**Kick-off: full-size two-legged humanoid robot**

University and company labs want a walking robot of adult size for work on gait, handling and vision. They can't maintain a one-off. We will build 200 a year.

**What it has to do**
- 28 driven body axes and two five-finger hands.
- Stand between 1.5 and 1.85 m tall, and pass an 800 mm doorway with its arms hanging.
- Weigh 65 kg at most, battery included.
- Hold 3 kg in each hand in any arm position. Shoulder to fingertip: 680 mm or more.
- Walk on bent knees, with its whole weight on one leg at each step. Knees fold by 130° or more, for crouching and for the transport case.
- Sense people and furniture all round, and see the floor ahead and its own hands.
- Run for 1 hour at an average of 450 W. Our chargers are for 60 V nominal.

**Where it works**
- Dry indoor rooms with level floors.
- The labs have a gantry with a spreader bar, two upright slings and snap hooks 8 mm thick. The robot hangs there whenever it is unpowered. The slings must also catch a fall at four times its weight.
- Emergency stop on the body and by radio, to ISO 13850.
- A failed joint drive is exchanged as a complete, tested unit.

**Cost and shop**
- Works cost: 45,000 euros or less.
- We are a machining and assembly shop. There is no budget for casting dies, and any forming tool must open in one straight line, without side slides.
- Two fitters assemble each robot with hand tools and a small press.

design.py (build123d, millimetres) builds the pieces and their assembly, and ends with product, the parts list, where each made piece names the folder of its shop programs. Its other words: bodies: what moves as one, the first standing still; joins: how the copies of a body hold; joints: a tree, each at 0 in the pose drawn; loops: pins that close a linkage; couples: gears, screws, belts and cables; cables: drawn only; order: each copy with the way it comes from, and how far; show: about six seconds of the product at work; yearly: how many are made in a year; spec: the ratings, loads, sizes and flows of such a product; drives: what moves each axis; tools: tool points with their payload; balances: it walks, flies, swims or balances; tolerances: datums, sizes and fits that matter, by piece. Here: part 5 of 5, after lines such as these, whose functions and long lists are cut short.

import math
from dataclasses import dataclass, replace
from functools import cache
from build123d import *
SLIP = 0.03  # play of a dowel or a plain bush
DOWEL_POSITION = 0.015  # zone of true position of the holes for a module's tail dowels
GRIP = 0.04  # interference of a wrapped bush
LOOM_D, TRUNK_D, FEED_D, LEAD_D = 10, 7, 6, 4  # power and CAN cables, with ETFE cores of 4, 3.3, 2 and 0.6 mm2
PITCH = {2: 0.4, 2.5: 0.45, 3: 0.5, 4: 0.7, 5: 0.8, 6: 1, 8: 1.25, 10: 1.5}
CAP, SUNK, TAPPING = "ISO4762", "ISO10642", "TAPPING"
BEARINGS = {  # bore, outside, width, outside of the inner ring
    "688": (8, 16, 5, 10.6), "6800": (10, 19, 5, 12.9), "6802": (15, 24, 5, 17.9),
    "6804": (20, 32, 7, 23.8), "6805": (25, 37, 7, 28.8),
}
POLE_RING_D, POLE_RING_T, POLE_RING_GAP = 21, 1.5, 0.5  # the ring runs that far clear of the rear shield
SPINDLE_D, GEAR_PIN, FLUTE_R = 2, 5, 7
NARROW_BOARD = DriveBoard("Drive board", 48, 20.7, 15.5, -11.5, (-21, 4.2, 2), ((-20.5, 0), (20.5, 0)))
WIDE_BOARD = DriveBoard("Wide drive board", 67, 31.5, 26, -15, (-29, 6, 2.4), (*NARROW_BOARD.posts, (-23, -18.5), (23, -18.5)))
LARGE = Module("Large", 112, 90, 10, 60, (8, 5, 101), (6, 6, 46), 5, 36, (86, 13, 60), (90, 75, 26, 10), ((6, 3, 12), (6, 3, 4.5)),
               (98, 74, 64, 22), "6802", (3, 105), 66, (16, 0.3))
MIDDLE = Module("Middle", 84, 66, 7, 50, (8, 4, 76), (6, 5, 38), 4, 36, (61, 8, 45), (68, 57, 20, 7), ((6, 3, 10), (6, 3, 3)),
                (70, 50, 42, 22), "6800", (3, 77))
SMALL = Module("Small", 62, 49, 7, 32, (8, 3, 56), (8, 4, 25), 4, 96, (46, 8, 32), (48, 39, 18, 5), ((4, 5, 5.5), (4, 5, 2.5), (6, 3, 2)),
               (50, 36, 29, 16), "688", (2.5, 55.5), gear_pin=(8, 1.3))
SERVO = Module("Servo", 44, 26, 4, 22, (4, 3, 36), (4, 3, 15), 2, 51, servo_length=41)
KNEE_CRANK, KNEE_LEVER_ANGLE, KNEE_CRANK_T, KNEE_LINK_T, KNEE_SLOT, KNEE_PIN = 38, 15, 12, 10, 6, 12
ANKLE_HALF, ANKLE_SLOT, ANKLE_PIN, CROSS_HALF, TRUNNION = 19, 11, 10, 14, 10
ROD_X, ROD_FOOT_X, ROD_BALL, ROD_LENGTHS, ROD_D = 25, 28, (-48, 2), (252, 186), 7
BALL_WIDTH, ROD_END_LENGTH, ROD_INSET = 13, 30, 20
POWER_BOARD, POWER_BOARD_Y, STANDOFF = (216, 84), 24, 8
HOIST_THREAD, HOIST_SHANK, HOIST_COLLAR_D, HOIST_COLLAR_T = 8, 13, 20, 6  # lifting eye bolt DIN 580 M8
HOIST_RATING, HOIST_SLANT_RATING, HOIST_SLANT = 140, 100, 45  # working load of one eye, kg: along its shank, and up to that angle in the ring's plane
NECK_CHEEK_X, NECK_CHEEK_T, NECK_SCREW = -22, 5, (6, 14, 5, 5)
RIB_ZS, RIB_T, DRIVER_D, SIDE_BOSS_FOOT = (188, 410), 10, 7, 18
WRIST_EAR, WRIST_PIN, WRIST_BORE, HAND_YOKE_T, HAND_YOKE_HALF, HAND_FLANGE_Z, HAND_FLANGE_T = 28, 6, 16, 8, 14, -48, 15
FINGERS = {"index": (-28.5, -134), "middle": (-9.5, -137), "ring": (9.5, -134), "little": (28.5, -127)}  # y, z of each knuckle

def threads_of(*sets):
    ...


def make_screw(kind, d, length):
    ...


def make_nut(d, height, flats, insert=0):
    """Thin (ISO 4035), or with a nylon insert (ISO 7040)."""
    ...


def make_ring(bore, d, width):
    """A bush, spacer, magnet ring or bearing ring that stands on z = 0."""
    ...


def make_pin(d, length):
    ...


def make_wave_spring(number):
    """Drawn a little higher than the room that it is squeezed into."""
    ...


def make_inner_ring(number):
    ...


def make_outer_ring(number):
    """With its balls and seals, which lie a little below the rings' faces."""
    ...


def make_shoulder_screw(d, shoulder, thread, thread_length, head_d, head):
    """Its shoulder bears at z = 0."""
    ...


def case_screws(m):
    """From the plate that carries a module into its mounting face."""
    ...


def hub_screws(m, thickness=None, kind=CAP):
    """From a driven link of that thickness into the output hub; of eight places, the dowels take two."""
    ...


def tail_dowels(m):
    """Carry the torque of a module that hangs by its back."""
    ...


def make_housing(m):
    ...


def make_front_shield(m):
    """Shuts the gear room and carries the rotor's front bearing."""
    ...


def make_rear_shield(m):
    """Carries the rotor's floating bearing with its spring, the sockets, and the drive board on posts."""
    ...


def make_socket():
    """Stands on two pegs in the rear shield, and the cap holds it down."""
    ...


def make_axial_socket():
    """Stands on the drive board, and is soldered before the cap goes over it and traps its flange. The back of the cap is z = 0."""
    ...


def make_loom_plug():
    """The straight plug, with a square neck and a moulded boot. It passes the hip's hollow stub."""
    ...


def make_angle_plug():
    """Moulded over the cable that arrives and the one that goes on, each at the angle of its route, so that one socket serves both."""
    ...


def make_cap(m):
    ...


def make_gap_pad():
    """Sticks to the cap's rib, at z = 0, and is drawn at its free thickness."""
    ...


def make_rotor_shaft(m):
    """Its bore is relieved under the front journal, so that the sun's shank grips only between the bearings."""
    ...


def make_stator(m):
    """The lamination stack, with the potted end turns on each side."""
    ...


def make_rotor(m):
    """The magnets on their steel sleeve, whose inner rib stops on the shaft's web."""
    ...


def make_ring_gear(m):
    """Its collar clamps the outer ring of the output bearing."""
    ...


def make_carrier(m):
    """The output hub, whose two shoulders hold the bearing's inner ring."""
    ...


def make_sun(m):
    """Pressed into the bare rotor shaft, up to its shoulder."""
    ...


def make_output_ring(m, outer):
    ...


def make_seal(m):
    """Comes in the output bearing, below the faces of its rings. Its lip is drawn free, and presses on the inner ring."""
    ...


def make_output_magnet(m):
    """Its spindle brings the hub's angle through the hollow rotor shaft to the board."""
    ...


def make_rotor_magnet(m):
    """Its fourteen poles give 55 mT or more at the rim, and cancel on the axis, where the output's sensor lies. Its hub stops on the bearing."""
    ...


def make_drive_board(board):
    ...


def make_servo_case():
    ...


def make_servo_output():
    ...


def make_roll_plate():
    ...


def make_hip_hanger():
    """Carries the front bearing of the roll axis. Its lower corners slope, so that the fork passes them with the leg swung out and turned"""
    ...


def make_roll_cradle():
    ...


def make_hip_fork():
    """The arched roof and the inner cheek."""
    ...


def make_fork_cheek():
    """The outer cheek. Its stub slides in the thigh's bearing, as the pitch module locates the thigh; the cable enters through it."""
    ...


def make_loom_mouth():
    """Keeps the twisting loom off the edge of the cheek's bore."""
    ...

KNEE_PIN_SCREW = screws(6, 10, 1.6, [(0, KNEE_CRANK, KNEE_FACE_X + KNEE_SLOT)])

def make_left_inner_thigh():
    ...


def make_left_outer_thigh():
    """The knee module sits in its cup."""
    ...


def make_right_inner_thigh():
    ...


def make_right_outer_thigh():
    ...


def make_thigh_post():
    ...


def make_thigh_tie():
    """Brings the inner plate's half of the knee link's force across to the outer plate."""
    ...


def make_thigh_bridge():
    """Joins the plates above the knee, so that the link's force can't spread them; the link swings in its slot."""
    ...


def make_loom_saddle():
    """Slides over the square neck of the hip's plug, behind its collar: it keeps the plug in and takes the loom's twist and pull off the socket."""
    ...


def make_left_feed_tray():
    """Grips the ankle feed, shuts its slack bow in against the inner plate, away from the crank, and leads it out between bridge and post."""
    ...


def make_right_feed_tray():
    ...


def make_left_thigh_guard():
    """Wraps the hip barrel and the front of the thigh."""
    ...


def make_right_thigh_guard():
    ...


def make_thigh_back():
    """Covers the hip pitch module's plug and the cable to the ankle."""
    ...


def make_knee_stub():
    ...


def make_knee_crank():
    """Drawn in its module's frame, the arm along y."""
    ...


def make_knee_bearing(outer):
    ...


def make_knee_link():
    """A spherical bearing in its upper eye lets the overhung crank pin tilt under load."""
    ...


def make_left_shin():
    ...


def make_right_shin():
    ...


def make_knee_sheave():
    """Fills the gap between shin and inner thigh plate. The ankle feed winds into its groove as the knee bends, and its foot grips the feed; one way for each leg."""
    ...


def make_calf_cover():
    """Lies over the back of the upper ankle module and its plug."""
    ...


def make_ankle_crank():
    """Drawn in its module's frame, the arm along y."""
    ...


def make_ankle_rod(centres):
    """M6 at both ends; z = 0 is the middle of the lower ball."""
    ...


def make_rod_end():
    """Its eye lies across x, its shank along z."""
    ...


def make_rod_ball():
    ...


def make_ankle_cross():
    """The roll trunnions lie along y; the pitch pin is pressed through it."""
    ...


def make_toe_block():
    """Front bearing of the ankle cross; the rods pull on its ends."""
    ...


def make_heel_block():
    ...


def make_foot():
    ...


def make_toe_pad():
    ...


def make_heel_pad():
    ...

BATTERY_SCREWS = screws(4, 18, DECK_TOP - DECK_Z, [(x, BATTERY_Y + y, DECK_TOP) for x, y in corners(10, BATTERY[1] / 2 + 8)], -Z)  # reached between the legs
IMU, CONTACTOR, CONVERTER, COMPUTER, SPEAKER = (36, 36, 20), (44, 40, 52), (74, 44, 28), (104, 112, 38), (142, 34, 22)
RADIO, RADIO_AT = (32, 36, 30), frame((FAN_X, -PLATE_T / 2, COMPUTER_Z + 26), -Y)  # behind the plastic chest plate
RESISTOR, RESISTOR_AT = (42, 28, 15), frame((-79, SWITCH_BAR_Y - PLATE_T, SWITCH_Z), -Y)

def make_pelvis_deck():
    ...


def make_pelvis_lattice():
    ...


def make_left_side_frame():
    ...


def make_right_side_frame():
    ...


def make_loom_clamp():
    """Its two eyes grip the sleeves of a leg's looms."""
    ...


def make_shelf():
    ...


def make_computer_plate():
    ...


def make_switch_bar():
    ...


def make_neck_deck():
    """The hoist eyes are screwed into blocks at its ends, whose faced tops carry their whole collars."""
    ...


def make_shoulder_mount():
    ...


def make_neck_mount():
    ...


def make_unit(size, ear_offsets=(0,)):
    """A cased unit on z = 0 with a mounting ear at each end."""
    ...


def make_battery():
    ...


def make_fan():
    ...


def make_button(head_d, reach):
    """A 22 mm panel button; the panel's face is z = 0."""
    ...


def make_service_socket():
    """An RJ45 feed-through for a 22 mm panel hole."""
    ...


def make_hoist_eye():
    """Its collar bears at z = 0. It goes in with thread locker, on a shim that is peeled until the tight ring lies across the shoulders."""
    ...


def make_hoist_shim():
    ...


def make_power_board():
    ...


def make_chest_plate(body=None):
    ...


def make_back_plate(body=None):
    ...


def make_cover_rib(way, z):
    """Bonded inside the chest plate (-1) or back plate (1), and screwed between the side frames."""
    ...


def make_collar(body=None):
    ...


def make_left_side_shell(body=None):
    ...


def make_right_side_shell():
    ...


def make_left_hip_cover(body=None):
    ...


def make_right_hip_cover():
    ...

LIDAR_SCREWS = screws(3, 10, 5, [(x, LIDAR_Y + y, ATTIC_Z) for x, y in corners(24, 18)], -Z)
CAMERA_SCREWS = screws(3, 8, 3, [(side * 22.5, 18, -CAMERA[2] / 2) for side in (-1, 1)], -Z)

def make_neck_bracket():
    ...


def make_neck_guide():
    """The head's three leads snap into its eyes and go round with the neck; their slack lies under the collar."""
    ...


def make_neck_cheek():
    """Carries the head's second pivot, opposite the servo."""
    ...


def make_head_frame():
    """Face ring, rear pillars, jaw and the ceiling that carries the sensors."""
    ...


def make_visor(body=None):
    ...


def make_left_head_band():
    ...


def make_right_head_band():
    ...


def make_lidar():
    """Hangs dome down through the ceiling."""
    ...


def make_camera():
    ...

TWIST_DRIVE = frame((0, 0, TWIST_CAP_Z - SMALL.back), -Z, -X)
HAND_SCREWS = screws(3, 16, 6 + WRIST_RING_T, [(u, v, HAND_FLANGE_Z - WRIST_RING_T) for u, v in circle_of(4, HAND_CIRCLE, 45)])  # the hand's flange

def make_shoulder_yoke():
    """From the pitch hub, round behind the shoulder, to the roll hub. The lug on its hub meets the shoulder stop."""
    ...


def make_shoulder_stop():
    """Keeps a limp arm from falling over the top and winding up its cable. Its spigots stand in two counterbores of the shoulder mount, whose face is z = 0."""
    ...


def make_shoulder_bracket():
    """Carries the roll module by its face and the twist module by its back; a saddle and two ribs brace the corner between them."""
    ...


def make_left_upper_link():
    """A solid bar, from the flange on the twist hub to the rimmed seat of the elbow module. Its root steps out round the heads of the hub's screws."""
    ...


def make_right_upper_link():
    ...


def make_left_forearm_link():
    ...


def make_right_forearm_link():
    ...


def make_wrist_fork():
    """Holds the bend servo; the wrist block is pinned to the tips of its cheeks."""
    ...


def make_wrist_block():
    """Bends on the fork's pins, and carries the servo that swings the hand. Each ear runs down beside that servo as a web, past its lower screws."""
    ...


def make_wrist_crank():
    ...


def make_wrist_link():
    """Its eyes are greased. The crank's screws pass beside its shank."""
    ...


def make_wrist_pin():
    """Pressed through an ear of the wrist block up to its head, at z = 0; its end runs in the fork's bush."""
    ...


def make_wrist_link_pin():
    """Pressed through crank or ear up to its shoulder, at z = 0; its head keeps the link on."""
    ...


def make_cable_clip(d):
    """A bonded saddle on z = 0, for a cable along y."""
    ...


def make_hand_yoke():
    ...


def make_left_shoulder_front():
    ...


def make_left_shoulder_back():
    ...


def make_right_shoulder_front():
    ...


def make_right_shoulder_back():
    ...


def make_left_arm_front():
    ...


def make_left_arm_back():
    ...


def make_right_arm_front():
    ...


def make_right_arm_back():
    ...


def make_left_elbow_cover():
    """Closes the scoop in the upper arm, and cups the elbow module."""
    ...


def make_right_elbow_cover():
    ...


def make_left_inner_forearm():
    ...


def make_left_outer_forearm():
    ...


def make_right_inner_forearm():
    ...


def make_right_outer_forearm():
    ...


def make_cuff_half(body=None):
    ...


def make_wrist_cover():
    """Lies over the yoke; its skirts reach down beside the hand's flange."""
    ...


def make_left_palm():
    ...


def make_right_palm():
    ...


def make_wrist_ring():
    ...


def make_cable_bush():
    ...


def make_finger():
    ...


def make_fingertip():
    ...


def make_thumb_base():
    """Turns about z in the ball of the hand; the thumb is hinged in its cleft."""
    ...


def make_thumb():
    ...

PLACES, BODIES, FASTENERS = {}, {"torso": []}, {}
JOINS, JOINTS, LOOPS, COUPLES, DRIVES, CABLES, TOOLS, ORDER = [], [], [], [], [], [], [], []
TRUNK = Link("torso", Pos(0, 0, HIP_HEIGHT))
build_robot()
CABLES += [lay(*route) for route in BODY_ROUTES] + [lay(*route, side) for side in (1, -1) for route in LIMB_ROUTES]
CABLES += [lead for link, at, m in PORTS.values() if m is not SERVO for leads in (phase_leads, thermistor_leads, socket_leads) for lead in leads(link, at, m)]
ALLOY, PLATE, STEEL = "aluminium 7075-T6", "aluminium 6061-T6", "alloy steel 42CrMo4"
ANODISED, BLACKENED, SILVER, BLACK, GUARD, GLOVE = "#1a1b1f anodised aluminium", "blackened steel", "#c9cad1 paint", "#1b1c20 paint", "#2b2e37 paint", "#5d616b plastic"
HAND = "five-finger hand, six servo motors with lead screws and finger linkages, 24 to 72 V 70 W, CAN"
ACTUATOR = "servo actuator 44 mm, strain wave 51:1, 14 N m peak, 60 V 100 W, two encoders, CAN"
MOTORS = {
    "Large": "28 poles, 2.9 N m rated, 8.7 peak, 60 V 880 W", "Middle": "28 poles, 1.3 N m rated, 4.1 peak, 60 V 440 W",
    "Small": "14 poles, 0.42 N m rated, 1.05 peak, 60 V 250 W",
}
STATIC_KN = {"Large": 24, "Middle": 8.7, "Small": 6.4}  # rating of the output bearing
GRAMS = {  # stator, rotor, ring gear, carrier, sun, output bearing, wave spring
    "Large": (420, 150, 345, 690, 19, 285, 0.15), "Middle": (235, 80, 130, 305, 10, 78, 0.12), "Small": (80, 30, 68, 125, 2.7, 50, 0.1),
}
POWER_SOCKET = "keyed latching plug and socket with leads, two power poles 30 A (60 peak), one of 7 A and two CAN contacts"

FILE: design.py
def made(material, finish, *names):
    return {name: {"folder": name.lower().replace(" ", "_"), "material": material, "finish": finish} for name in names}


def handed(*names):
    return [f"{side} {name}" for name in names for side in ("Left", "Right")]


def bought(what, grams, finish="steel", material="steel", **more):
    return {"bought": what, "grams": grams, "finish": finish, "material": material, **more}


def male_thread(d, length, pitch=None, start=0):
    return [{"male": True, "d": d, "pitch": pitch or PITCH[d], "from": [0, 0, -start], "to": [0, 0, -length]}]


def module_pieces(m):
    stator, rotor, ring, carrier, sun, race, spring = GRAMS[m.name]
    motor = f"frameless torque motor {m.motor[0]} x {m.motor[3]}, {MOTORS[m.name]}, with thermistor"
    outside, width, bore = m.output_bearing
    gears = (f"{len(m.stages)}-stage planetary reducer set {m.gear[0]} mm, {m.ratio}:1, case-hardened, with sealed full-complement crossed roller output bearing "
             f"{bore} x {outside} x {width}, C0 {STATIC_KN[m.name]} kN")
    pieces = {
        "stator": bought(motor, stator, "copper", "copper"), "rotor": bought(motor, rotor),
        "ring gear": bought(gears, ring), "sun gear": bought(gears, sun), "planet carrier": bought(gears, carrier, threads=threads_of(hub_screws(m))),
        "output bearing outer ring": bought(gears, 0.55 * race), "output bearing inner ring": bought(gears, 0.45 * race),
        "seal": bought(gears, 1, "black rubber", "rubber NBR"),
        "output encoder magnet": bought(f"diametric magnet 4 mm on a spindle of {m.housing + 6:.0f}", 1.4),
        "rotor encoder magnet": bought(f"NdFeB ring magnet {POLE_RING_D} mm with 14 poles on its face, on a hub of bore {BEARINGS[m.rotor_bearing][0]}", 3.5),
        "wave spring": bought(f"wave spring washer for a bearing of {BEARINGS[m.rotor_bearing][1]} mm", spring, material="spring steel", flexible=True),
    }
    return ({f"{m.name} {name}": piece for name, piece in pieces.items()} | made(STEEL, BLACKENED, f"{m.name} rotor shaft")
            | made(ALLOY, ANODISED, f"{m.name} housing") | made(PLATE, ANODISED, *[f"{m.name} {name}" for name in ("front shield", "rear shield", "cap")]))


PIECES = {
    **module_pieces(LARGE), **module_pieces(MIDDLE), **module_pieces(SMALL), **FASTENERS,
    **{f"Bearing {number} {ring} ring": {"bought": f"BEARING {number}"} for number in BEARINGS for ring in ("inner", "outer")},
    # All edges of milled pieces are broken by 0.3 to 0.5 before the finish; most are drawn sharp
    **made(ALLOY, ANODISED, "Pelvis deck", "Roll plate", "Hip hanger", "Roll cradle", "Hip fork", "Fork cheek", "Left inner thigh", "Right inner thigh",
           "Left outer thigh", "Right outer thigh", "Thigh post", "Thigh tie", "Thigh bridge", "Left shin", "Right shin", "Toe block", "Heel block", "Foot", "Shoulder yoke",
           "Shoulder stop", "Shoulder bracket", "Left upper link", "Right upper link", "Left forearm link", "Right forearm link", "Wrist fork", "Wrist block",
           "Wrist crank", "Hand yoke", "Neck bracket", "Neck cheek"),
    **made(PLATE, ANODISED, "Pelvis lattice", "Left side frame", "Right side frame", "Shelf", "Computer plate", "Switch bar", "Neck deck", "Shoulder mount", "Neck mount",
           "Loom saddle"),
    **made(STEEL, BLACKENED, "Knee stub", "Knee crank", "Knee link", "Ankle crank", "Long ankle rod", "Short ankle rod", "Ankle cross", "Wrist pin", "Wrist link pin"),
    **made("phosphor bronze", "phosphor bronze", "Wrist link"),
    **made("rubber NR", "black rubber", "Toe pad", "Heel pad"),
    **made("FR4", "green plastic", "Drive board", "Wide drive board", "Power board"),
    **made("PC-ABS", SILVER, "Chest plate", "Back plate", "Cuff half",
           *handed("shoulder front", "shoulder back", "arm front", "arm back", "inner forearm", "outer forearm")),
    **made("PC-ABS", BLACK, "Collar", *handed("side shell", "hip cover")),
    **made("PC", "#20222b plastic", "Visor"),
    **made("PA12", SILVER, "Wrist cover", *handed("head band")),
    **made("ABS", BLACK, "Head frame"),
    **made("PA12", BLACK, "Calf cover", *handed("elbow cover")),
    **made("PA12", GUARD, *handed("thigh guard")),
    **made("PA12", "black plastic", "Loom clamp", "Loom mouth", "Neck guide", "Knee sheave", *handed("feed tray")),
    **made("PETG", "black plastic", "Thigh back", "Lower chest rib", "Upper chest rib", "Lower back rib", "Upper back rib"),
    "Servo case": bought(ACTUATOR, 240, ANODISED, "aluminium", threads=threads_of(case_screws(SERVO))),
    "Servo output": bought(ACTUATOR, 35, threads=threads_of(hub_screws(SERVO))),
    **{name: bought(HAND, 380, GLOVE, "aluminium", threads=threads_of(HAND_SCREWS)) for name in ("Left palm", "Right palm")},
    **{name: bought(HAND, grams, GLOVE, "PA6") for name, grams in (("Finger", 11), ("Fingertip", 8), ("Thumb base", 28), ("Thumb", 20))},
    **made(PLATE, "aluminium", "Wrist ring"),
    "Rod end": bought("rod end M6 female, bore 6, ball 9 wide with two misalignment spacers of 2", 16, BLACKENED, threads=[{"male": False, "d": 6, "pitch": 1, "from": [0, 0, ROD_END_LENGTH], "to": [0, 0, 16]}]),
    "Rod end ball": bought("rod end M6 female, bore 6, ball 9 wide with two misalignment spacers of 2", 6),
    "Jam nut": {"bought": "ISO4035 M6", "finish": BLACKENED}, "Lock nut": {"bought": "ISO7040 M6", "finish": BLACKENED},
    "Ankle pin": {"bought": "ISO2338 10x40"}, "Knee lever pin": {"bought": "ISO2338 12x30"},
    "Ankle bush": bought("PTFE-lined plain bush 10 x 12 x 8", 2, "bronze", "bronze"),
    "Knee bush": bought("PTFE-lined plain bush 12 x 14 x 12", 4, "bronze", "bronze"),
    "Wrist bush": bought("PTFE-lined plain bush 6 x 8 x 4", 0.7, "bronze", "bronze"),
    "Knee washer": bought("large washer 6.4 x 18 x 1.6", 2.8, BLACKENED),
    **{f"Knee bearing {ring} ring": bought("spherical plain bearing GE15C, PTFE-lined", 12.5) for ring in ("inner", "outer")},
    **{f"Gear pin {GEAR_PIN}x{m.gear_pin[0]}": {"bought": f"ISO2338 {GEAR_PIN}x{m.gear_pin[0]}"} for m in (LARGE, MIDDLE, SMALL)},
    **{name: bought(POWER_SOCKET, grams, "black plastic", "PA6 V0") for name, grams in (("Socket", 6), ("Axial socket", 6), ("Loom plug", 9), ("Angle plug", 6))},
    "Gap pad": bought("silicone thermal gap pad 36 x 7 x 1.5, 6 W/(m K), adhesive on one side", 1.2, "grey rubber", "silicone"),
    **{f"{name} clip": bought(f"nylon cable clip for {d} mm, bonded", 0.4, "black plastic", "PA6") for name, d in (("Feed", FEED_D), ("Lead", LEAD_D))},
    "Brake resistor": bought("aluminium-housed wire resistor 4.7 ohm, 1000 J a pulse, with a thermostat that opens at 80 C", 38, "aluminium", "aluminium"),
    "Neck screw": bought("low-head shoulder screw 6 x 14, M5", 5, threads=male_thread(*NECK_SCREW[2:])),
    # The robot hangs by both eyes from a spreader bar, on upright slings that pass the head.
    "Hoist eye": bought(f"forged lifting eye bolt with collar DIN 580 M{HOIST_THREAD}, C15E, zinc plated, WLL {HOIST_RATING} kg along the shank, "
                        f"{HOIST_SLANT_RATING} kg with the sling at up to {HOIST_SLANT} degrees in the ring's plane", 60, threads=male_thread(HOIST_THREAD, HOIST_SHANK)),
    "Hoist shim": bought("laminated steel shim washer 8.4 x 20, peeled in layers of 0.05 to between 0.2 and 0.8", 1),
    "Cable bush": bought("nylon cable bush 14 x 16 x 15", 0.8, "black plastic", "PA6"),
    "Board spacer": bought("nylon spacer 3.2 x 6 x 8", 0.2, "white plastic", "PA6"),
    "Battery": bought("lithium-ion pack 16S 60 V 10 Ah with protection board, 60 A fuse, thermistor, 10 mm2 leads and charge socket", 4000, "black plastic", "PC-ABS V0",
                      threads=threads_of(BATTERY_SCREWS)),
    "Inertial unit": bought("inertial measurement unit, USB 5 V 0.5 W", 40, "black paint", "aluminium"),
    "Contactor": bought("DC contactor 100 A 100 V, coil 24 V 3 W, with mirror contact", 190, "black plastic", "PBT-GF30 V0"),
    "Converter": bought("DC-DC converter 60 V to 24 V 240 W, with key input", 220, "aluminium", "aluminium"),
    "Computer": bought("embedded computer 24 V 45 W with Ethernet, four CAN ports and 24 V inputs and outputs", 520, "dark grey paint", "aluminium"),
    "Fan": bought("fan 40 x 10, 24 V 1.5 W", 15, "black plastic", "PBT-GF30"),
    "Loudspeaker": bought("USB loudspeaker and microphone array 5 V 5 W", 90, "black plastic", "ABS"),
    "Lidar": bought("dome lidar 360 degrees, 24 V 6.5 W", 265, "#15202e plastic", "aluminium", threads=threads_of(LIDAR_SCREWS)),
    "Depth camera": bought("stereo depth camera, USB 5 V 3 W", 75, "black paint", "aluminium", threads=threads_of(CAMERA_SCREWS)),
    "Stop button": bought("emergency stop button 22 mm, 2 NC, 24 V 3 A", 45, "red plastic", "PA6", threads=male_thread(22, 16, 1)),

    "Power button": bought("latching push button 22 mm, 60 V 1 A", 30, "steel", threads=male_thread(22, 16, 1)),
    "Reset button": bought("push button 22 mm, 1 NO, 24 V 1 A", 30, "blue plastic", "PA6", threads=male_thread(22, 16, 1)),
    "Service socket": bought("RJ45 Ethernet feed-through for a 22 mm panel hole", 25, "black plastic", "PA6", threads=male_thread(22, 16, 1)),
    "Radio receiver": bought("radio remote control receiver 2.4 GHz with built-in aerial, USB for commands, two-channel input for a stop button, two delayed safety stop contacts, 24 V 2 W", 50, "black plastic", "PC-ABS V0"),
    "Button nut": bought("ring nut M22 x 1", 4, "black plastic", "PA6", threads=[{"male": False, "d": 22, "pitch": 1, "from": [0, 0, 0], "to": [0, 0, 5]}]),
}


def tail_tolerances(at, depth):
    """The two dowel holes on one side of a small module's back, which is their datum."""
    holes = [(at * place * Pos(0, 0, depth)).position for place in tail_dowels(SMALL).seats]
    return {"datums": [(at * Pos(0, 0, -SMALL.back)).position], "features": [{"at": hole, "position": DOWEL_POSITION} for hole in holes]}


TOLERANCES = {"Shoulder bracket": tail_tolerances(TWIST_DRIVE, 3), "Small cap": tail_tolerances(Location(), -3)}

SHOW = [
    {"move": {"left shoulder pitch": 30, "left shoulder roll": 55, "left arm twist": 75, "left elbow": 45, "left forearm twist": 50, "left wrist bend": 25,
              "right shoulder pitch": -35, "right shoulder roll": 20, "right arm twist": 66, "right elbow": 85, "right forearm twist": -60, "right wrist bend": -25,
              **{f"right {name}": -45 for name in FINGERS}, "right thumb turn": -40, "neck yaw": 40, "neck pitch": -10}, "seconds": 1.6},
    {"move": {"left hip pitch": -45, "left knee": 60, "left ankle pitch": 20, "left hip roll": 10, "left hip yaw": 15, "left ankle roll": -8,
              "left wrist bend": 0, "right wrist bend": 0, "neck yaw": -35, **{f"left {name}": 45 for name in FINGERS}}, "seconds": 1.2},
    {"move": {"left hip pitch": 0, "left knee": 0, "left ankle pitch": 0, "left hip roll": 0, "left hip yaw": 0, "left ankle roll": 0,
              "left wrist swing": 30, "right wrist swing": 30}, "seconds": 0.9},
    {"move": {"right hip pitch": -45, "right knee": 60, "right ankle pitch": 20, "right hip roll": 10, "right hip yaw": 15, "right ankle roll": -8,
              "neck yaw": 0, "neck pitch": 10}, "seconds": 1.1},
]
SHOW.append({"move": {joint: 0 for step in SHOW for joint in step["move"]}, "seconds": 1.5})


def copies(name, piece):
    return [place * piece for place in PLACES[name]]


if __name__ == "__main__":
    assembly = Compound(children=[
        *copies("Large stator", make_stator(LARGE)),  # Large stator
        *copies("Large rotor", make_rotor(LARGE)),  # Large rotor
        *copies("Large ring gear", make_ring_gear(LARGE)),  # Large ring gear
        *copies("Large sun gear", make_sun(LARGE)),  # Large sun gear
        *copies("Large planet carrier", make_carrier(LARGE)),  # Large planet carrier
        *copies("Large output bearing outer ring", make_output_ring(LARGE, outer=True)),  # Large output bearing outer ring
        *copies("Large output bearing inner ring", make_output_ring(LARGE, outer=False)),  # Large output bearing inner ring
        *copies("Large seal", make_seal(LARGE)),  # Large seal
        *copies("Large output encoder magnet", make_output_magnet(LARGE)),  # Large output encoder magnet
        *copies("Large rotor encoder magnet", make_rotor_magnet(LARGE)),  # Large rotor encoder magnet
        *copies("Large wave spring", make_wave_spring(LARGE.rotor_bearing)),  # Large wave spring
        *copies("Large rotor shaft", make_rotor_shaft(LARGE)),  # Large rotor shaft
        *copies("Large housing", make_housing(LARGE)),  # Large housing
        *copies("Large front shield", make_front_shield(LARGE)),  # Large front shield
        *copies("Large rear shield", make_rear_shield(LARGE)),  # Large rear shield
        *copies("Large cap", make_cap(LARGE)),  # Large cap
        *copies("Middle stator", make_stator(MIDDLE)),  # Middle stator
        *copies("Middle rotor", make_rotor(MIDDLE)),  # Middle rotor
        *copies("Middle ring gear", make_ring_gear(MIDDLE)),  # Middle ring gear
        *copies("Middle sun gear", make_sun(MIDDLE)),  # Middle sun gear
        *copies("Middle planet carrier", make_carrier(MIDDLE)),  # Middle planet carrier
        *copies("Middle output bearing outer ring", make_output_ring(MIDDLE, outer=True)),  # Middle output bearing outer ring
        *copies("Middle output bearing inner ring", make_output_ring(MIDDLE, outer=False)),  # Middle output bearing inner ring
        *copies("Middle seal", make_seal(MIDDLE)),  # Middle seal
        *copies("Middle output encoder magnet", make_output_magnet(MIDDLE)),  # Middle output encoder magnet
        *copies("Middle rotor encoder magnet", make_rotor_magnet(MIDDLE)),  # Middle rotor encoder magnet
        *copies("Middle wave spring", make_wave_spring(MIDDLE.rotor_bearing)),  # Middle wave spring
        *copies("Middle rotor shaft", make_rotor_shaft(MIDDLE)),  # Middle rotor shaft
        *copies("Middle housing", make_housing(MIDDLE)),  # Middle housing
        *copies("Middle front shield", make_front_shield(MIDDLE)),  # Middle front shield
        *copies("Middle rear shield", make_rear_shield(MIDDLE)),  # Middle rear shield
        *copies("Middle cap", make_cap(MIDDLE)),  # Middle cap
        *copies("Small stator", make_stator(SMALL)),  # Small stator
        *copies("Small rotor", make_rotor(SMALL)),  # Small rotor
        *copies("Small ring gear", make_ring_gear(SMALL)),  # Small ring gear
        *copies("Small sun gear", make_sun(SMALL)),  # Small sun gear
        *copies("Small planet carrier", make_carrier(SMALL)),  # Small planet carrier
        *copies("Small output bearing outer ring", make_output_ring(SMALL, outer=True)),  # Small output bearing outer ring
        *copies("Small output bearing inner ring", make_output_ring(SMALL, outer=False)),  # Small output bearing inner ring
        *copies("Small seal", make_seal(SMALL)),  # Small seal
        *copies("Small output encoder magnet", make_output_magnet(SMALL)),  # Small output encoder magnet
        *copies("Small rotor encoder magnet", make_rotor_magnet(SMALL)),  # Small rotor encoder magnet
        *copies("Small wave spring", make_wave_spring(SMALL.rotor_bearing)),  # Small wave spring
        *copies("Small rotor shaft", make_rotor_shaft(SMALL)),  # Small rotor shaft
        *copies("Small housing", make_housing(SMALL)),  # Small housing
        *copies("Small front shield", make_front_shield(SMALL)),  # Small front shield
        *copies("Small rear shield", make_rear_shield(SMALL)),  # Small rear shield
        *copies("Small cap", make_cap(SMALL)),  # Small cap
        *copies("Cap screw M3x16", make_screw(CAP, 3, 16)),  # Cap screw M3x16
        *copies("Cap screw M3x8", make_screw(CAP, 3, 8)),  # Cap screw M3x8
        *copies("Cap screw M3x10", make_screw(CAP, 3, 10)),  # Cap screw M3x10
        *copies("Countersunk screw M3x8", make_screw(SUNK, 3, 8)),  # Countersunk screw M3x8
        *copies("Shell screw 2.9x16", make_screw(TAPPING, 2.9, 16)),  # Shell screw 2.9x16
        *copies("Cap screw M2x5", make_screw(CAP, 2, 5)),  # Cap screw M2x5
        *copies("Cap screw M4x10", make_screw(CAP, 4, 10)),  # Cap screw M4x10
        *copies("Cap screw M5x12", make_screw(CAP, 5, 12)),  # Cap screw M5x12
        *copies("Cap screw M3x25", make_screw(CAP, 3, 25)),  # Cap screw M3x25
        *copies("Cap screw M4x14", make_screw(CAP, 4, 14)),  # Cap screw M4x14
        *copies("Cap screw M5x14", make_screw(CAP, 5, 14)),  # Cap screw M5x14
        *copies("Cap screw M2.5x16", make_screw(CAP, 2.5, 16)),  # Cap screw M2.5x16
        *copies("Countersunk screw M4x10", make_screw(SUNK, 4, 10)),  # Countersunk screw M4x10
        *copies("Cap screw M6x25", make_screw(CAP, 6, 25)),  # Cap screw M6x25
        *copies("Countersunk screw M3x10", make_screw(SUNK, 3, 10)),  # Countersunk screw M3x10
        *copies("Cap screw M3x12", make_screw(CAP, 3, 12)),  # Cap screw M3x12
        *copies("Cap screw M6x14", make_screw(CAP, 6, 14)),  # Cap screw M6x14
        *copies("Cap screw M6x10", make_screw(CAP, 6, 10)),  # Cap screw M6x10
        *copies("Countersunk screw M5x16", make_screw(SUNK, 5, 16)),  # Countersunk screw M5x16
        *copies("Cap screw M6x18", make_screw(CAP, 6, 18)),  # Cap screw M6x18
        *copies("Cap screw M5x16", make_screw(CAP, 5, 16)),  # Cap screw M5x16
        *copies("Cap screw M4x18", make_screw(CAP, 4, 18)),  # Cap screw M4x18
        *copies("Cap screw M4x20", make_screw(CAP, 4, 20)),  # Cap screw M4x20
        *copies("Shell screw 2.9x9.5", make_screw(TAPPING, 2.9, 9.5)),  # Shell screw 2.9x9.5
        *copies("Countersunk screw M3x25", make_screw(SUNK, 3, 25)),  # Countersunk screw M3x25
        *copies("Cap screw M5x10", make_screw(CAP, 5, 10)),  # Cap screw M5x10
        *copies("Cap screw M3x20", make_screw(CAP, 3, 20)),  # Cap screw M3x20
        *copies("Bearing 688 inner ring", make_inner_ring("688")),  # Bearing 688 inner ring
        *copies("Bearing 688 outer ring", make_outer_ring("688")),  # Bearing 688 outer ring
        *copies("Bearing 6800 inner ring", make_inner_ring("6800")),  # Bearing 6800 inner ring
        *copies("Bearing 6800 outer ring", make_outer_ring("6800")),  # Bearing 6800 outer ring
        *copies("Bearing 6802 inner ring", make_inner_ring("6802")),  # Bearing 6802 inner ring
        *copies("Bearing 6802 outer ring", make_outer_ring("6802")),  # Bearing 6802 outer ring
        *copies("Bearing 6804 inner ring", make_inner_ring("6804")),  # Bearing 6804 inner ring
        *copies("Bearing 6804 outer ring", make_outer_ring("6804")),  # Bearing 6804 outer ring
        *copies("Bearing 6805 inner ring", make_inner_ring("6805")),  # Bearing 6805 inner ring
        *copies("Bearing 6805 outer ring", make_outer_ring("6805")),  # Bearing 6805 outer ring
        *copies("Pelvis deck", make_pelvis_deck()),  # Pelvis deck
        *copies("Roll plate", make_roll_plate()),  # Roll plate
        *copies("Hip hanger", make_hip_hanger()),  # Hip hanger
        *copies("Roll cradle", make_roll_cradle()),  # Roll cradle
        *copies("Hip fork", make_hip_fork()),  # Hip fork
        *copies("Fork cheek", make_fork_cheek()),  # Fork cheek
        *copies("Left inner thigh", make_left_inner_thigh()),  # Left inner thigh
        *copies("Right inner thigh", make_right_inner_thigh()),  # Right inner thigh
        *copies("Left outer thigh", make_left_outer_thigh()),  # Left outer thigh
        *copies("Right outer thigh", make_right_outer_thigh()),  # Right outer thigh
        *copies("Thigh post", make_thigh_post()),  # Thigh post
        *copies("Thigh tie", make_thigh_tie()),  # Thigh tie
        *copies("Left shin", make_left_shin()),  # Left shin
        *copies("Right shin", make_right_shin()),  # Right shin
        *copies("Toe block", make_toe_block()),  # Toe block
        *copies("Heel block", make_heel_block()),  # Heel block
        *copies("Foot", make_foot()),  # Foot
        *copies("Shoulder yoke", make_shoulder_yoke()),  # Shoulder yoke
        *copies("Shoulder stop", make_shoulder_stop()),  # Shoulder stop
        *copies("Shoulder bracket", make_shoulder_bracket()),  # Shoulder bracket
        *copies("Left upper link", make_left_upper_link()),  # Left upper link
        *copies("Right upper link", make_right_upper_link()),  # Right upper link
        *copies("Left forearm link", make_left_forearm_link()),  # Left forearm link
        *copies("Right forearm link", make_right_forearm_link()),  # Right forearm link
        *copies("Wrist fork", make_wrist_fork()),  # Wrist fork
        *copies("Wrist block", make_wrist_block()),  # Wrist block
        *copies("Wrist crank", make_wrist_crank()),  # Wrist crank
        *copies("Hand yoke", make_hand_yoke()),  # Hand yoke
        *copies("Neck bracket", make_neck_bracket()),  # Neck bracket
        *copies("Neck cheek", make_neck_cheek()),  # Neck cheek
        *copies("Pelvis lattice", make_pelvis_lattice()),  # Pelvis lattice
        *copies("Left side frame", make_left_side_frame()),  # Left side frame
        *copies("Right side frame", make_right_side_frame()),  # Right side frame
        *copies("Shelf", make_shelf()),  # Shelf
        *copies("Computer plate", make_computer_plate()),  # Computer plate
        *copies("Switch bar", make_switch_bar()),  # Switch bar
        *copies("Neck deck", make_neck_deck()),  # Neck deck
        *copies("Shoulder mount", make_shoulder_mount()),  # Shoulder mount
        *copies("Neck mount", make_neck_mount()),  # Neck mount
        *copies("Knee stub", make_knee_stub()),  # Knee stub
        *copies("Knee crank", make_knee_crank()),  # Knee crank
        *copies("Knee link", make_knee_link()),  # Knee link
        *copies("Ankle crank", make_ankle_crank()),  # Ankle crank
        *copies("Long ankle rod", make_ankle_rod(ROD_LENGTHS[0])),  # Long ankle rod
        *copies("Short ankle rod", make_ankle_rod(ROD_LENGTHS[1])),  # Short ankle rod
        *copies("Ankle cross", make_ankle_cross()),  # Ankle cross
        *copies("Wrist link", make_wrist_link()),  # Wrist link
        *copies("Toe pad", make_toe_pad()),  # Toe pad
        *copies("Heel pad", make_heel_pad()),  # Heel pad
        *copies("Drive board", make_drive_board(NARROW_BOARD)),  # Drive board
        *copies("Wide drive board", make_drive_board(WIDE_BOARD)),  # Wide drive board
        *copies("Gap pad", make_gap_pad()),  # Gap pad
        *copies("Power board", make_power_board()),  # Power board
        *copies("Chest plate", make_chest_plate()),  # Chest plate
        *copies("Back plate", make_back_plate()),  # Back plate
        *copies("Cuff half", make_cuff_half()),  # Cuff half
        *copies("Left shoulder front", make_left_shoulder_front()),  # Left shoulder front
        *copies("Right shoulder front", make_right_shoulder_front()),  # Right shoulder front
        *copies("Left shoulder back", make_left_shoulder_back()),  # Left shoulder back
        *copies("Right shoulder back", make_right_shoulder_back()),  # Right shoulder back
        *copies("Left arm front", make_left_arm_front()),  # Left arm front
        *copies("Right arm front", make_right_arm_front()),  # Right arm front
        *copies("Left arm back", make_left_arm_back()),  # Left arm back
        *copies("Right arm back", make_right_arm_back()),  # Right arm back
        *copies("Left inner forearm", make_left_inner_forearm()),  # Left inner forearm
        *copies("Right inner forearm", make_right_inner_forearm()),  # Right inner forearm
        *copies("Left outer forearm", make_left_outer_forearm()),  # Left outer forearm
        *copies("Right outer forearm", make_right_outer_forearm()),  # Right outer forearm
        *copies("Collar", make_collar()),  # Collar
        *copies("Left side shell", make_left_side_shell()),  # Left side shell
        *copies("Right side shell", make_right_side_shell()),  # Right side shell
        *copies("Left hip cover", make_left_hip_cover()),  # Left hip cover
        *copies("Right hip cover", make_right_hip_cover()),  # Right hip cover
        *copies("Visor", make_visor()),  # Visor
        *copies("Wrist cover", make_wrist_cover()),  # Wrist cover
        *copies("Left head band", make_left_head_band()),  # Left head band
        *copies("Right head band", make_right_head_band()),  # Right head band
        *copies("Head frame", make_head_frame()),  # Head frame
        *copies("Left elbow cover", make_left_elbow_cover()),  # Left elbow cover
        *copies("Right elbow cover", make_right_elbow_cover()),  # Right elbow cover
        *copies("Left thigh guard", make_left_thigh_guard()),  # Left thigh guard
        *copies("Right thigh guard", make_right_thigh_guard()),  # Right thigh guard
        *copies("Loom clamp", make_loom_clamp()),  # Loom clamp
        *copies("Thigh back", make_thigh_back()),  # Thigh back
        *copies("Lower chest rib", make_cover_rib(-1, RIB_ZS[0])),  # Lower chest rib
        *copies("Upper chest rib", make_cover_rib(-1, RIB_ZS[1])),  # Upper chest rib
        *copies("Lower back rib", make_cover_rib(1, RIB_ZS[0])),  # Lower back rib
        *copies("Upper back rib", make_cover_rib(1, RIB_ZS[1])),  # Upper back rib
        *copies("Servo case", make_servo_case()),  # Servo case
        *copies("Servo output", make_servo_output()),  # Servo output
        *copies("Left palm", make_left_palm()),  # Left palm
        *copies("Right palm", make_right_palm()),  # Right palm
        *copies("Finger", make_finger()),  # Finger
        *copies("Fingertip", make_fingertip()),  # Fingertip
        *copies("Thumb base", make_thumb_base()),  # Thumb base
        *copies("Thumb", make_thumb()),  # Thumb
        *copies("Wrist ring", make_wrist_ring()),  # Wrist ring
        *copies("Rod end", make_rod_end()),  # Rod end
        *copies("Rod end ball", make_rod_ball()),  # Rod end ball
        *copies("Jam nut", make_nut(6, 3, 10)),  # Jam nut
        *copies("Lock nut", make_nut(6, 5.2, 10, 1.8)),  # Lock nut
        *copies("Ankle pin", make_pin(ANKLE_PIN, 40)),  # Ankle pin
        *copies("Knee lever pin", make_pin(KNEE_PIN, 30)),  # Knee lever pin
        *copies("Wrist pin", make_wrist_pin()),  # Wrist pin
        *copies("Ankle bush", make_ring(ANKLE_PIN + SLIP, ANKLE_PIN + 2 + GRIP, ANKLE_HALF - ANKLE_SLOT)),  # Ankle bush
        *copies("Knee bush", make_ring(KNEE_PIN + SLIP, KNEE_PIN + 2 + GRIP, 2 * KNEE_SLOT - 0.2)),  # Knee bush
        *copies("Wrist bush", make_ring(WRIST_PIN + SLIP, WRIST_PIN + 2 + GRIP, SERVO.nose)),  # Wrist bush
        *copies("Knee washer", make_ring(6.4, 18, KNEE_PIN_SCREW.grip)),  # Knee washer
        *copies("Knee bearing inner ring", make_knee_bearing(outer=False)),  # Knee bearing inner ring
        *copies("Knee bearing outer ring", make_knee_bearing(outer=True)),  # Knee bearing outer ring
        *copies("Gear pin 5x16", make_pin(GEAR_PIN, LARGE.gear_pin[0])),  # Gear pin 5x16
        *copies("Gear pin 5x10", make_pin(GEAR_PIN, MIDDLE.gear_pin[0])),  # Gear pin 5x10
        *copies("Gear pin 5x8", make_pin(GEAR_PIN, SMALL.gear_pin[0])),  # Gear pin 5x8
        *copies("Dowel 4x12", make_pin(4, 12)),  # Dowel 4x12
        *copies("Dowel 3x16", make_pin(3, 16)),  # Dowel 3x16
        *copies("Wrist link pin", make_wrist_link_pin()),  # Wrist link pin
        *copies("Thigh bridge", make_thigh_bridge()),  # Thigh bridge
        *copies("Loom saddle", make_loom_saddle()),  # Loom saddle
        *copies("Left feed tray", make_left_feed_tray()),  # Left feed tray
        *copies("Right feed tray", make_right_feed_tray()),  # Right feed tray
        *copies("Knee sheave", make_knee_sheave()),  # Knee sheave
        *copies("Calf cover", make_calf_cover()),  # Calf cover
        *copies("Loom mouth", make_loom_mouth()),  # Loom mouth
        *copies("Loom plug", make_loom_plug()),  # Loom plug
        *copies("Neck guide", make_neck_guide()),  # Neck guide
        *copies("Socket", make_socket()),  # Socket
        *copies("Angle plug", make_angle_plug()),  # Angle plug
        *copies("Axial socket", make_axial_socket()),  # Axial socket
        *copies("Feed clip", make_cable_clip(FEED_D)),  # Feed clip
        *copies("Lead clip", make_cable_clip(LEAD_D)),  # Lead clip
        *copies("Brake resistor", make_unit(RESISTOR)),  # Brake resistor
        *copies("Neck screw", make_shoulder_screw(*NECK_SCREW, 10, 3)),  # Neck screw
        *copies("Hoist eye", make_hoist_eye()),  # Hoist eye
        *copies("Hoist shim", make_hoist_shim()),  # Hoist shim
        *copies("Cable bush", make_cable_bush()),  # Cable bush
        *copies("Board spacer", make_ring(3.2, 6, STANDOFF)),  # Board spacer
        *copies("Battery", make_battery()),  # Battery
        *copies("Inertial unit", make_unit(IMU)),  # Inertial unit
        *copies("Contactor", make_unit(CONTACTOR)),  # Contactor
        *copies("Converter", make_unit(CONVERTER)),  # Converter
        *copies("Computer", make_unit(COMPUTER, (-20, 20))),  # Computer
        *copies("Fan", make_fan()),  # Fan
        *copies("Loudspeaker", make_unit(SPEAKER)),  # Loudspeaker
        *copies("Lidar", make_lidar()),  # Lidar
        *copies("Depth camera", make_camera()),  # Depth camera
        *copies("Stop button", make_button(29, 44)),  # Stop button
        *copies("Power button", make_button(24, 36)),  # Power button
        *copies("Reset button", make_button(24, 36)),  # Reset button
        *copies("Service socket", make_service_socket()),  # Service socket
        *copies("Radio receiver", make_unit(RADIO)),  # Radio receiver
        *copies("Button nut", make_ring(22, 29, 5)),  # Button nut
    ])

product = {
    "name": "Full-size humanoid robot, 28 axes, with five-finger hands",
    "yearly": 200,
    "pieces": PIECES, "bodies": BODIES, "joins": JOINS, "joints": JOINTS, "loops": LOOPS, "couples": COUPLES,
    "tolerances": TOLERANCES, "drives": DRIVES, "tools": TOOLS, "balances": True, "order": ORDER, "show": SHOW,
    # Rails
    #   battery, 60 V (67.2 full), 8 A walking and 60 A peak, which the computers share out among the drives: pack with its protection and a 60 A fuse, on 10 mm2 to the power board
    #   motor bus, 60 V: battery through the contactor, on 10 mm2. Each branch has a fuse, an XT60 socket and a CAN socket (the neck one four-pole socket for both) on the power board; rated load / fuse / core:
    #     knee 15 A / 30 A / 4 mm2; hip roll, hip yaw 22 A / 30 A / 3.3 mm2; hip pitch, ankle pitch, ankle roll 16 A / 20 A / 4, then 2 mm2;
    #     shoulder pitch 7 A / 10 A / 2 mm2; shoulder roll, arm twist, elbow and all beyond 19 A / 20 A / 2 mm2; neck yaw, neck pitch 3 A / 5 A / 0.6 mm2;
    #     forearm twist, wrist bend, wrist swing, hand 6 A / 7 A on the elbow's drive board / 0.6 mm2
    #   24 V 10 A: converter, fed through 6.3 A before the contactor; computers, fans, radio receiver, and the lidar through a computer
    #   24 V 4 W: a module on the power board, for the stop relay and the contactor coil alone
    #   5 V USB: from the computers to camera, inertial unit and loudspeaker
    # Motors
    #   the twenty modules each have a drive board (three phase leads; both encoders and the bridge's thermistor on the board); servos and hands have their own
    #   large and middle modules have two sockets, in and out; a small one has one, and its angle plug carries both cables
    #   each stator's thermistor has a twisted pair to its pads on the drive board
    #   each CAN line has 120 ohm at both ends: knee to hip yaw, shoulder pitch to hand, power board to ankle roll, power board to neck pitch. There are no brakes.
    #   above 70 V a chopper on the power board, fed from the bus itself, switches in the brake resistor (pulses of 15 A, through a slow fuse of 4 A)
    # Commands and stop circuit
    #   the operator's commands come by radio, and by USB from the receiver to a computer; the service socket on the back is that computer's Ethernet port
    #   the stop button's two contacts lead through the power board to the receiver's stop input
    #   the receiver's two contacts cut both ends of the coils of a self-holding relay and of the contactor; the computers keep running
    #   the brake resistor's thermostat lies in the same loop. On a stop by button or radio, or a lost link, the robot crouches first, and the receiver's contacts open 2 s later
    #   releasing a stop starts nothing: the reset button, or a computer on the operator's command, pulses the relay through the contactor's mirror contact, which a welded contactor holds open
    #   the relay charges the bus through 8.2 ohm, and once it has passed 80 % of the battery's voltage the contactor closes. The power button switches both 24 V supplies.
    # The modules' plugs are drawn; other cables end at their sockets
    "cables": CABLES,
    "spec": {"grams": 55000, "volts": 60, "watts": 450, "run_hours": 1},
}
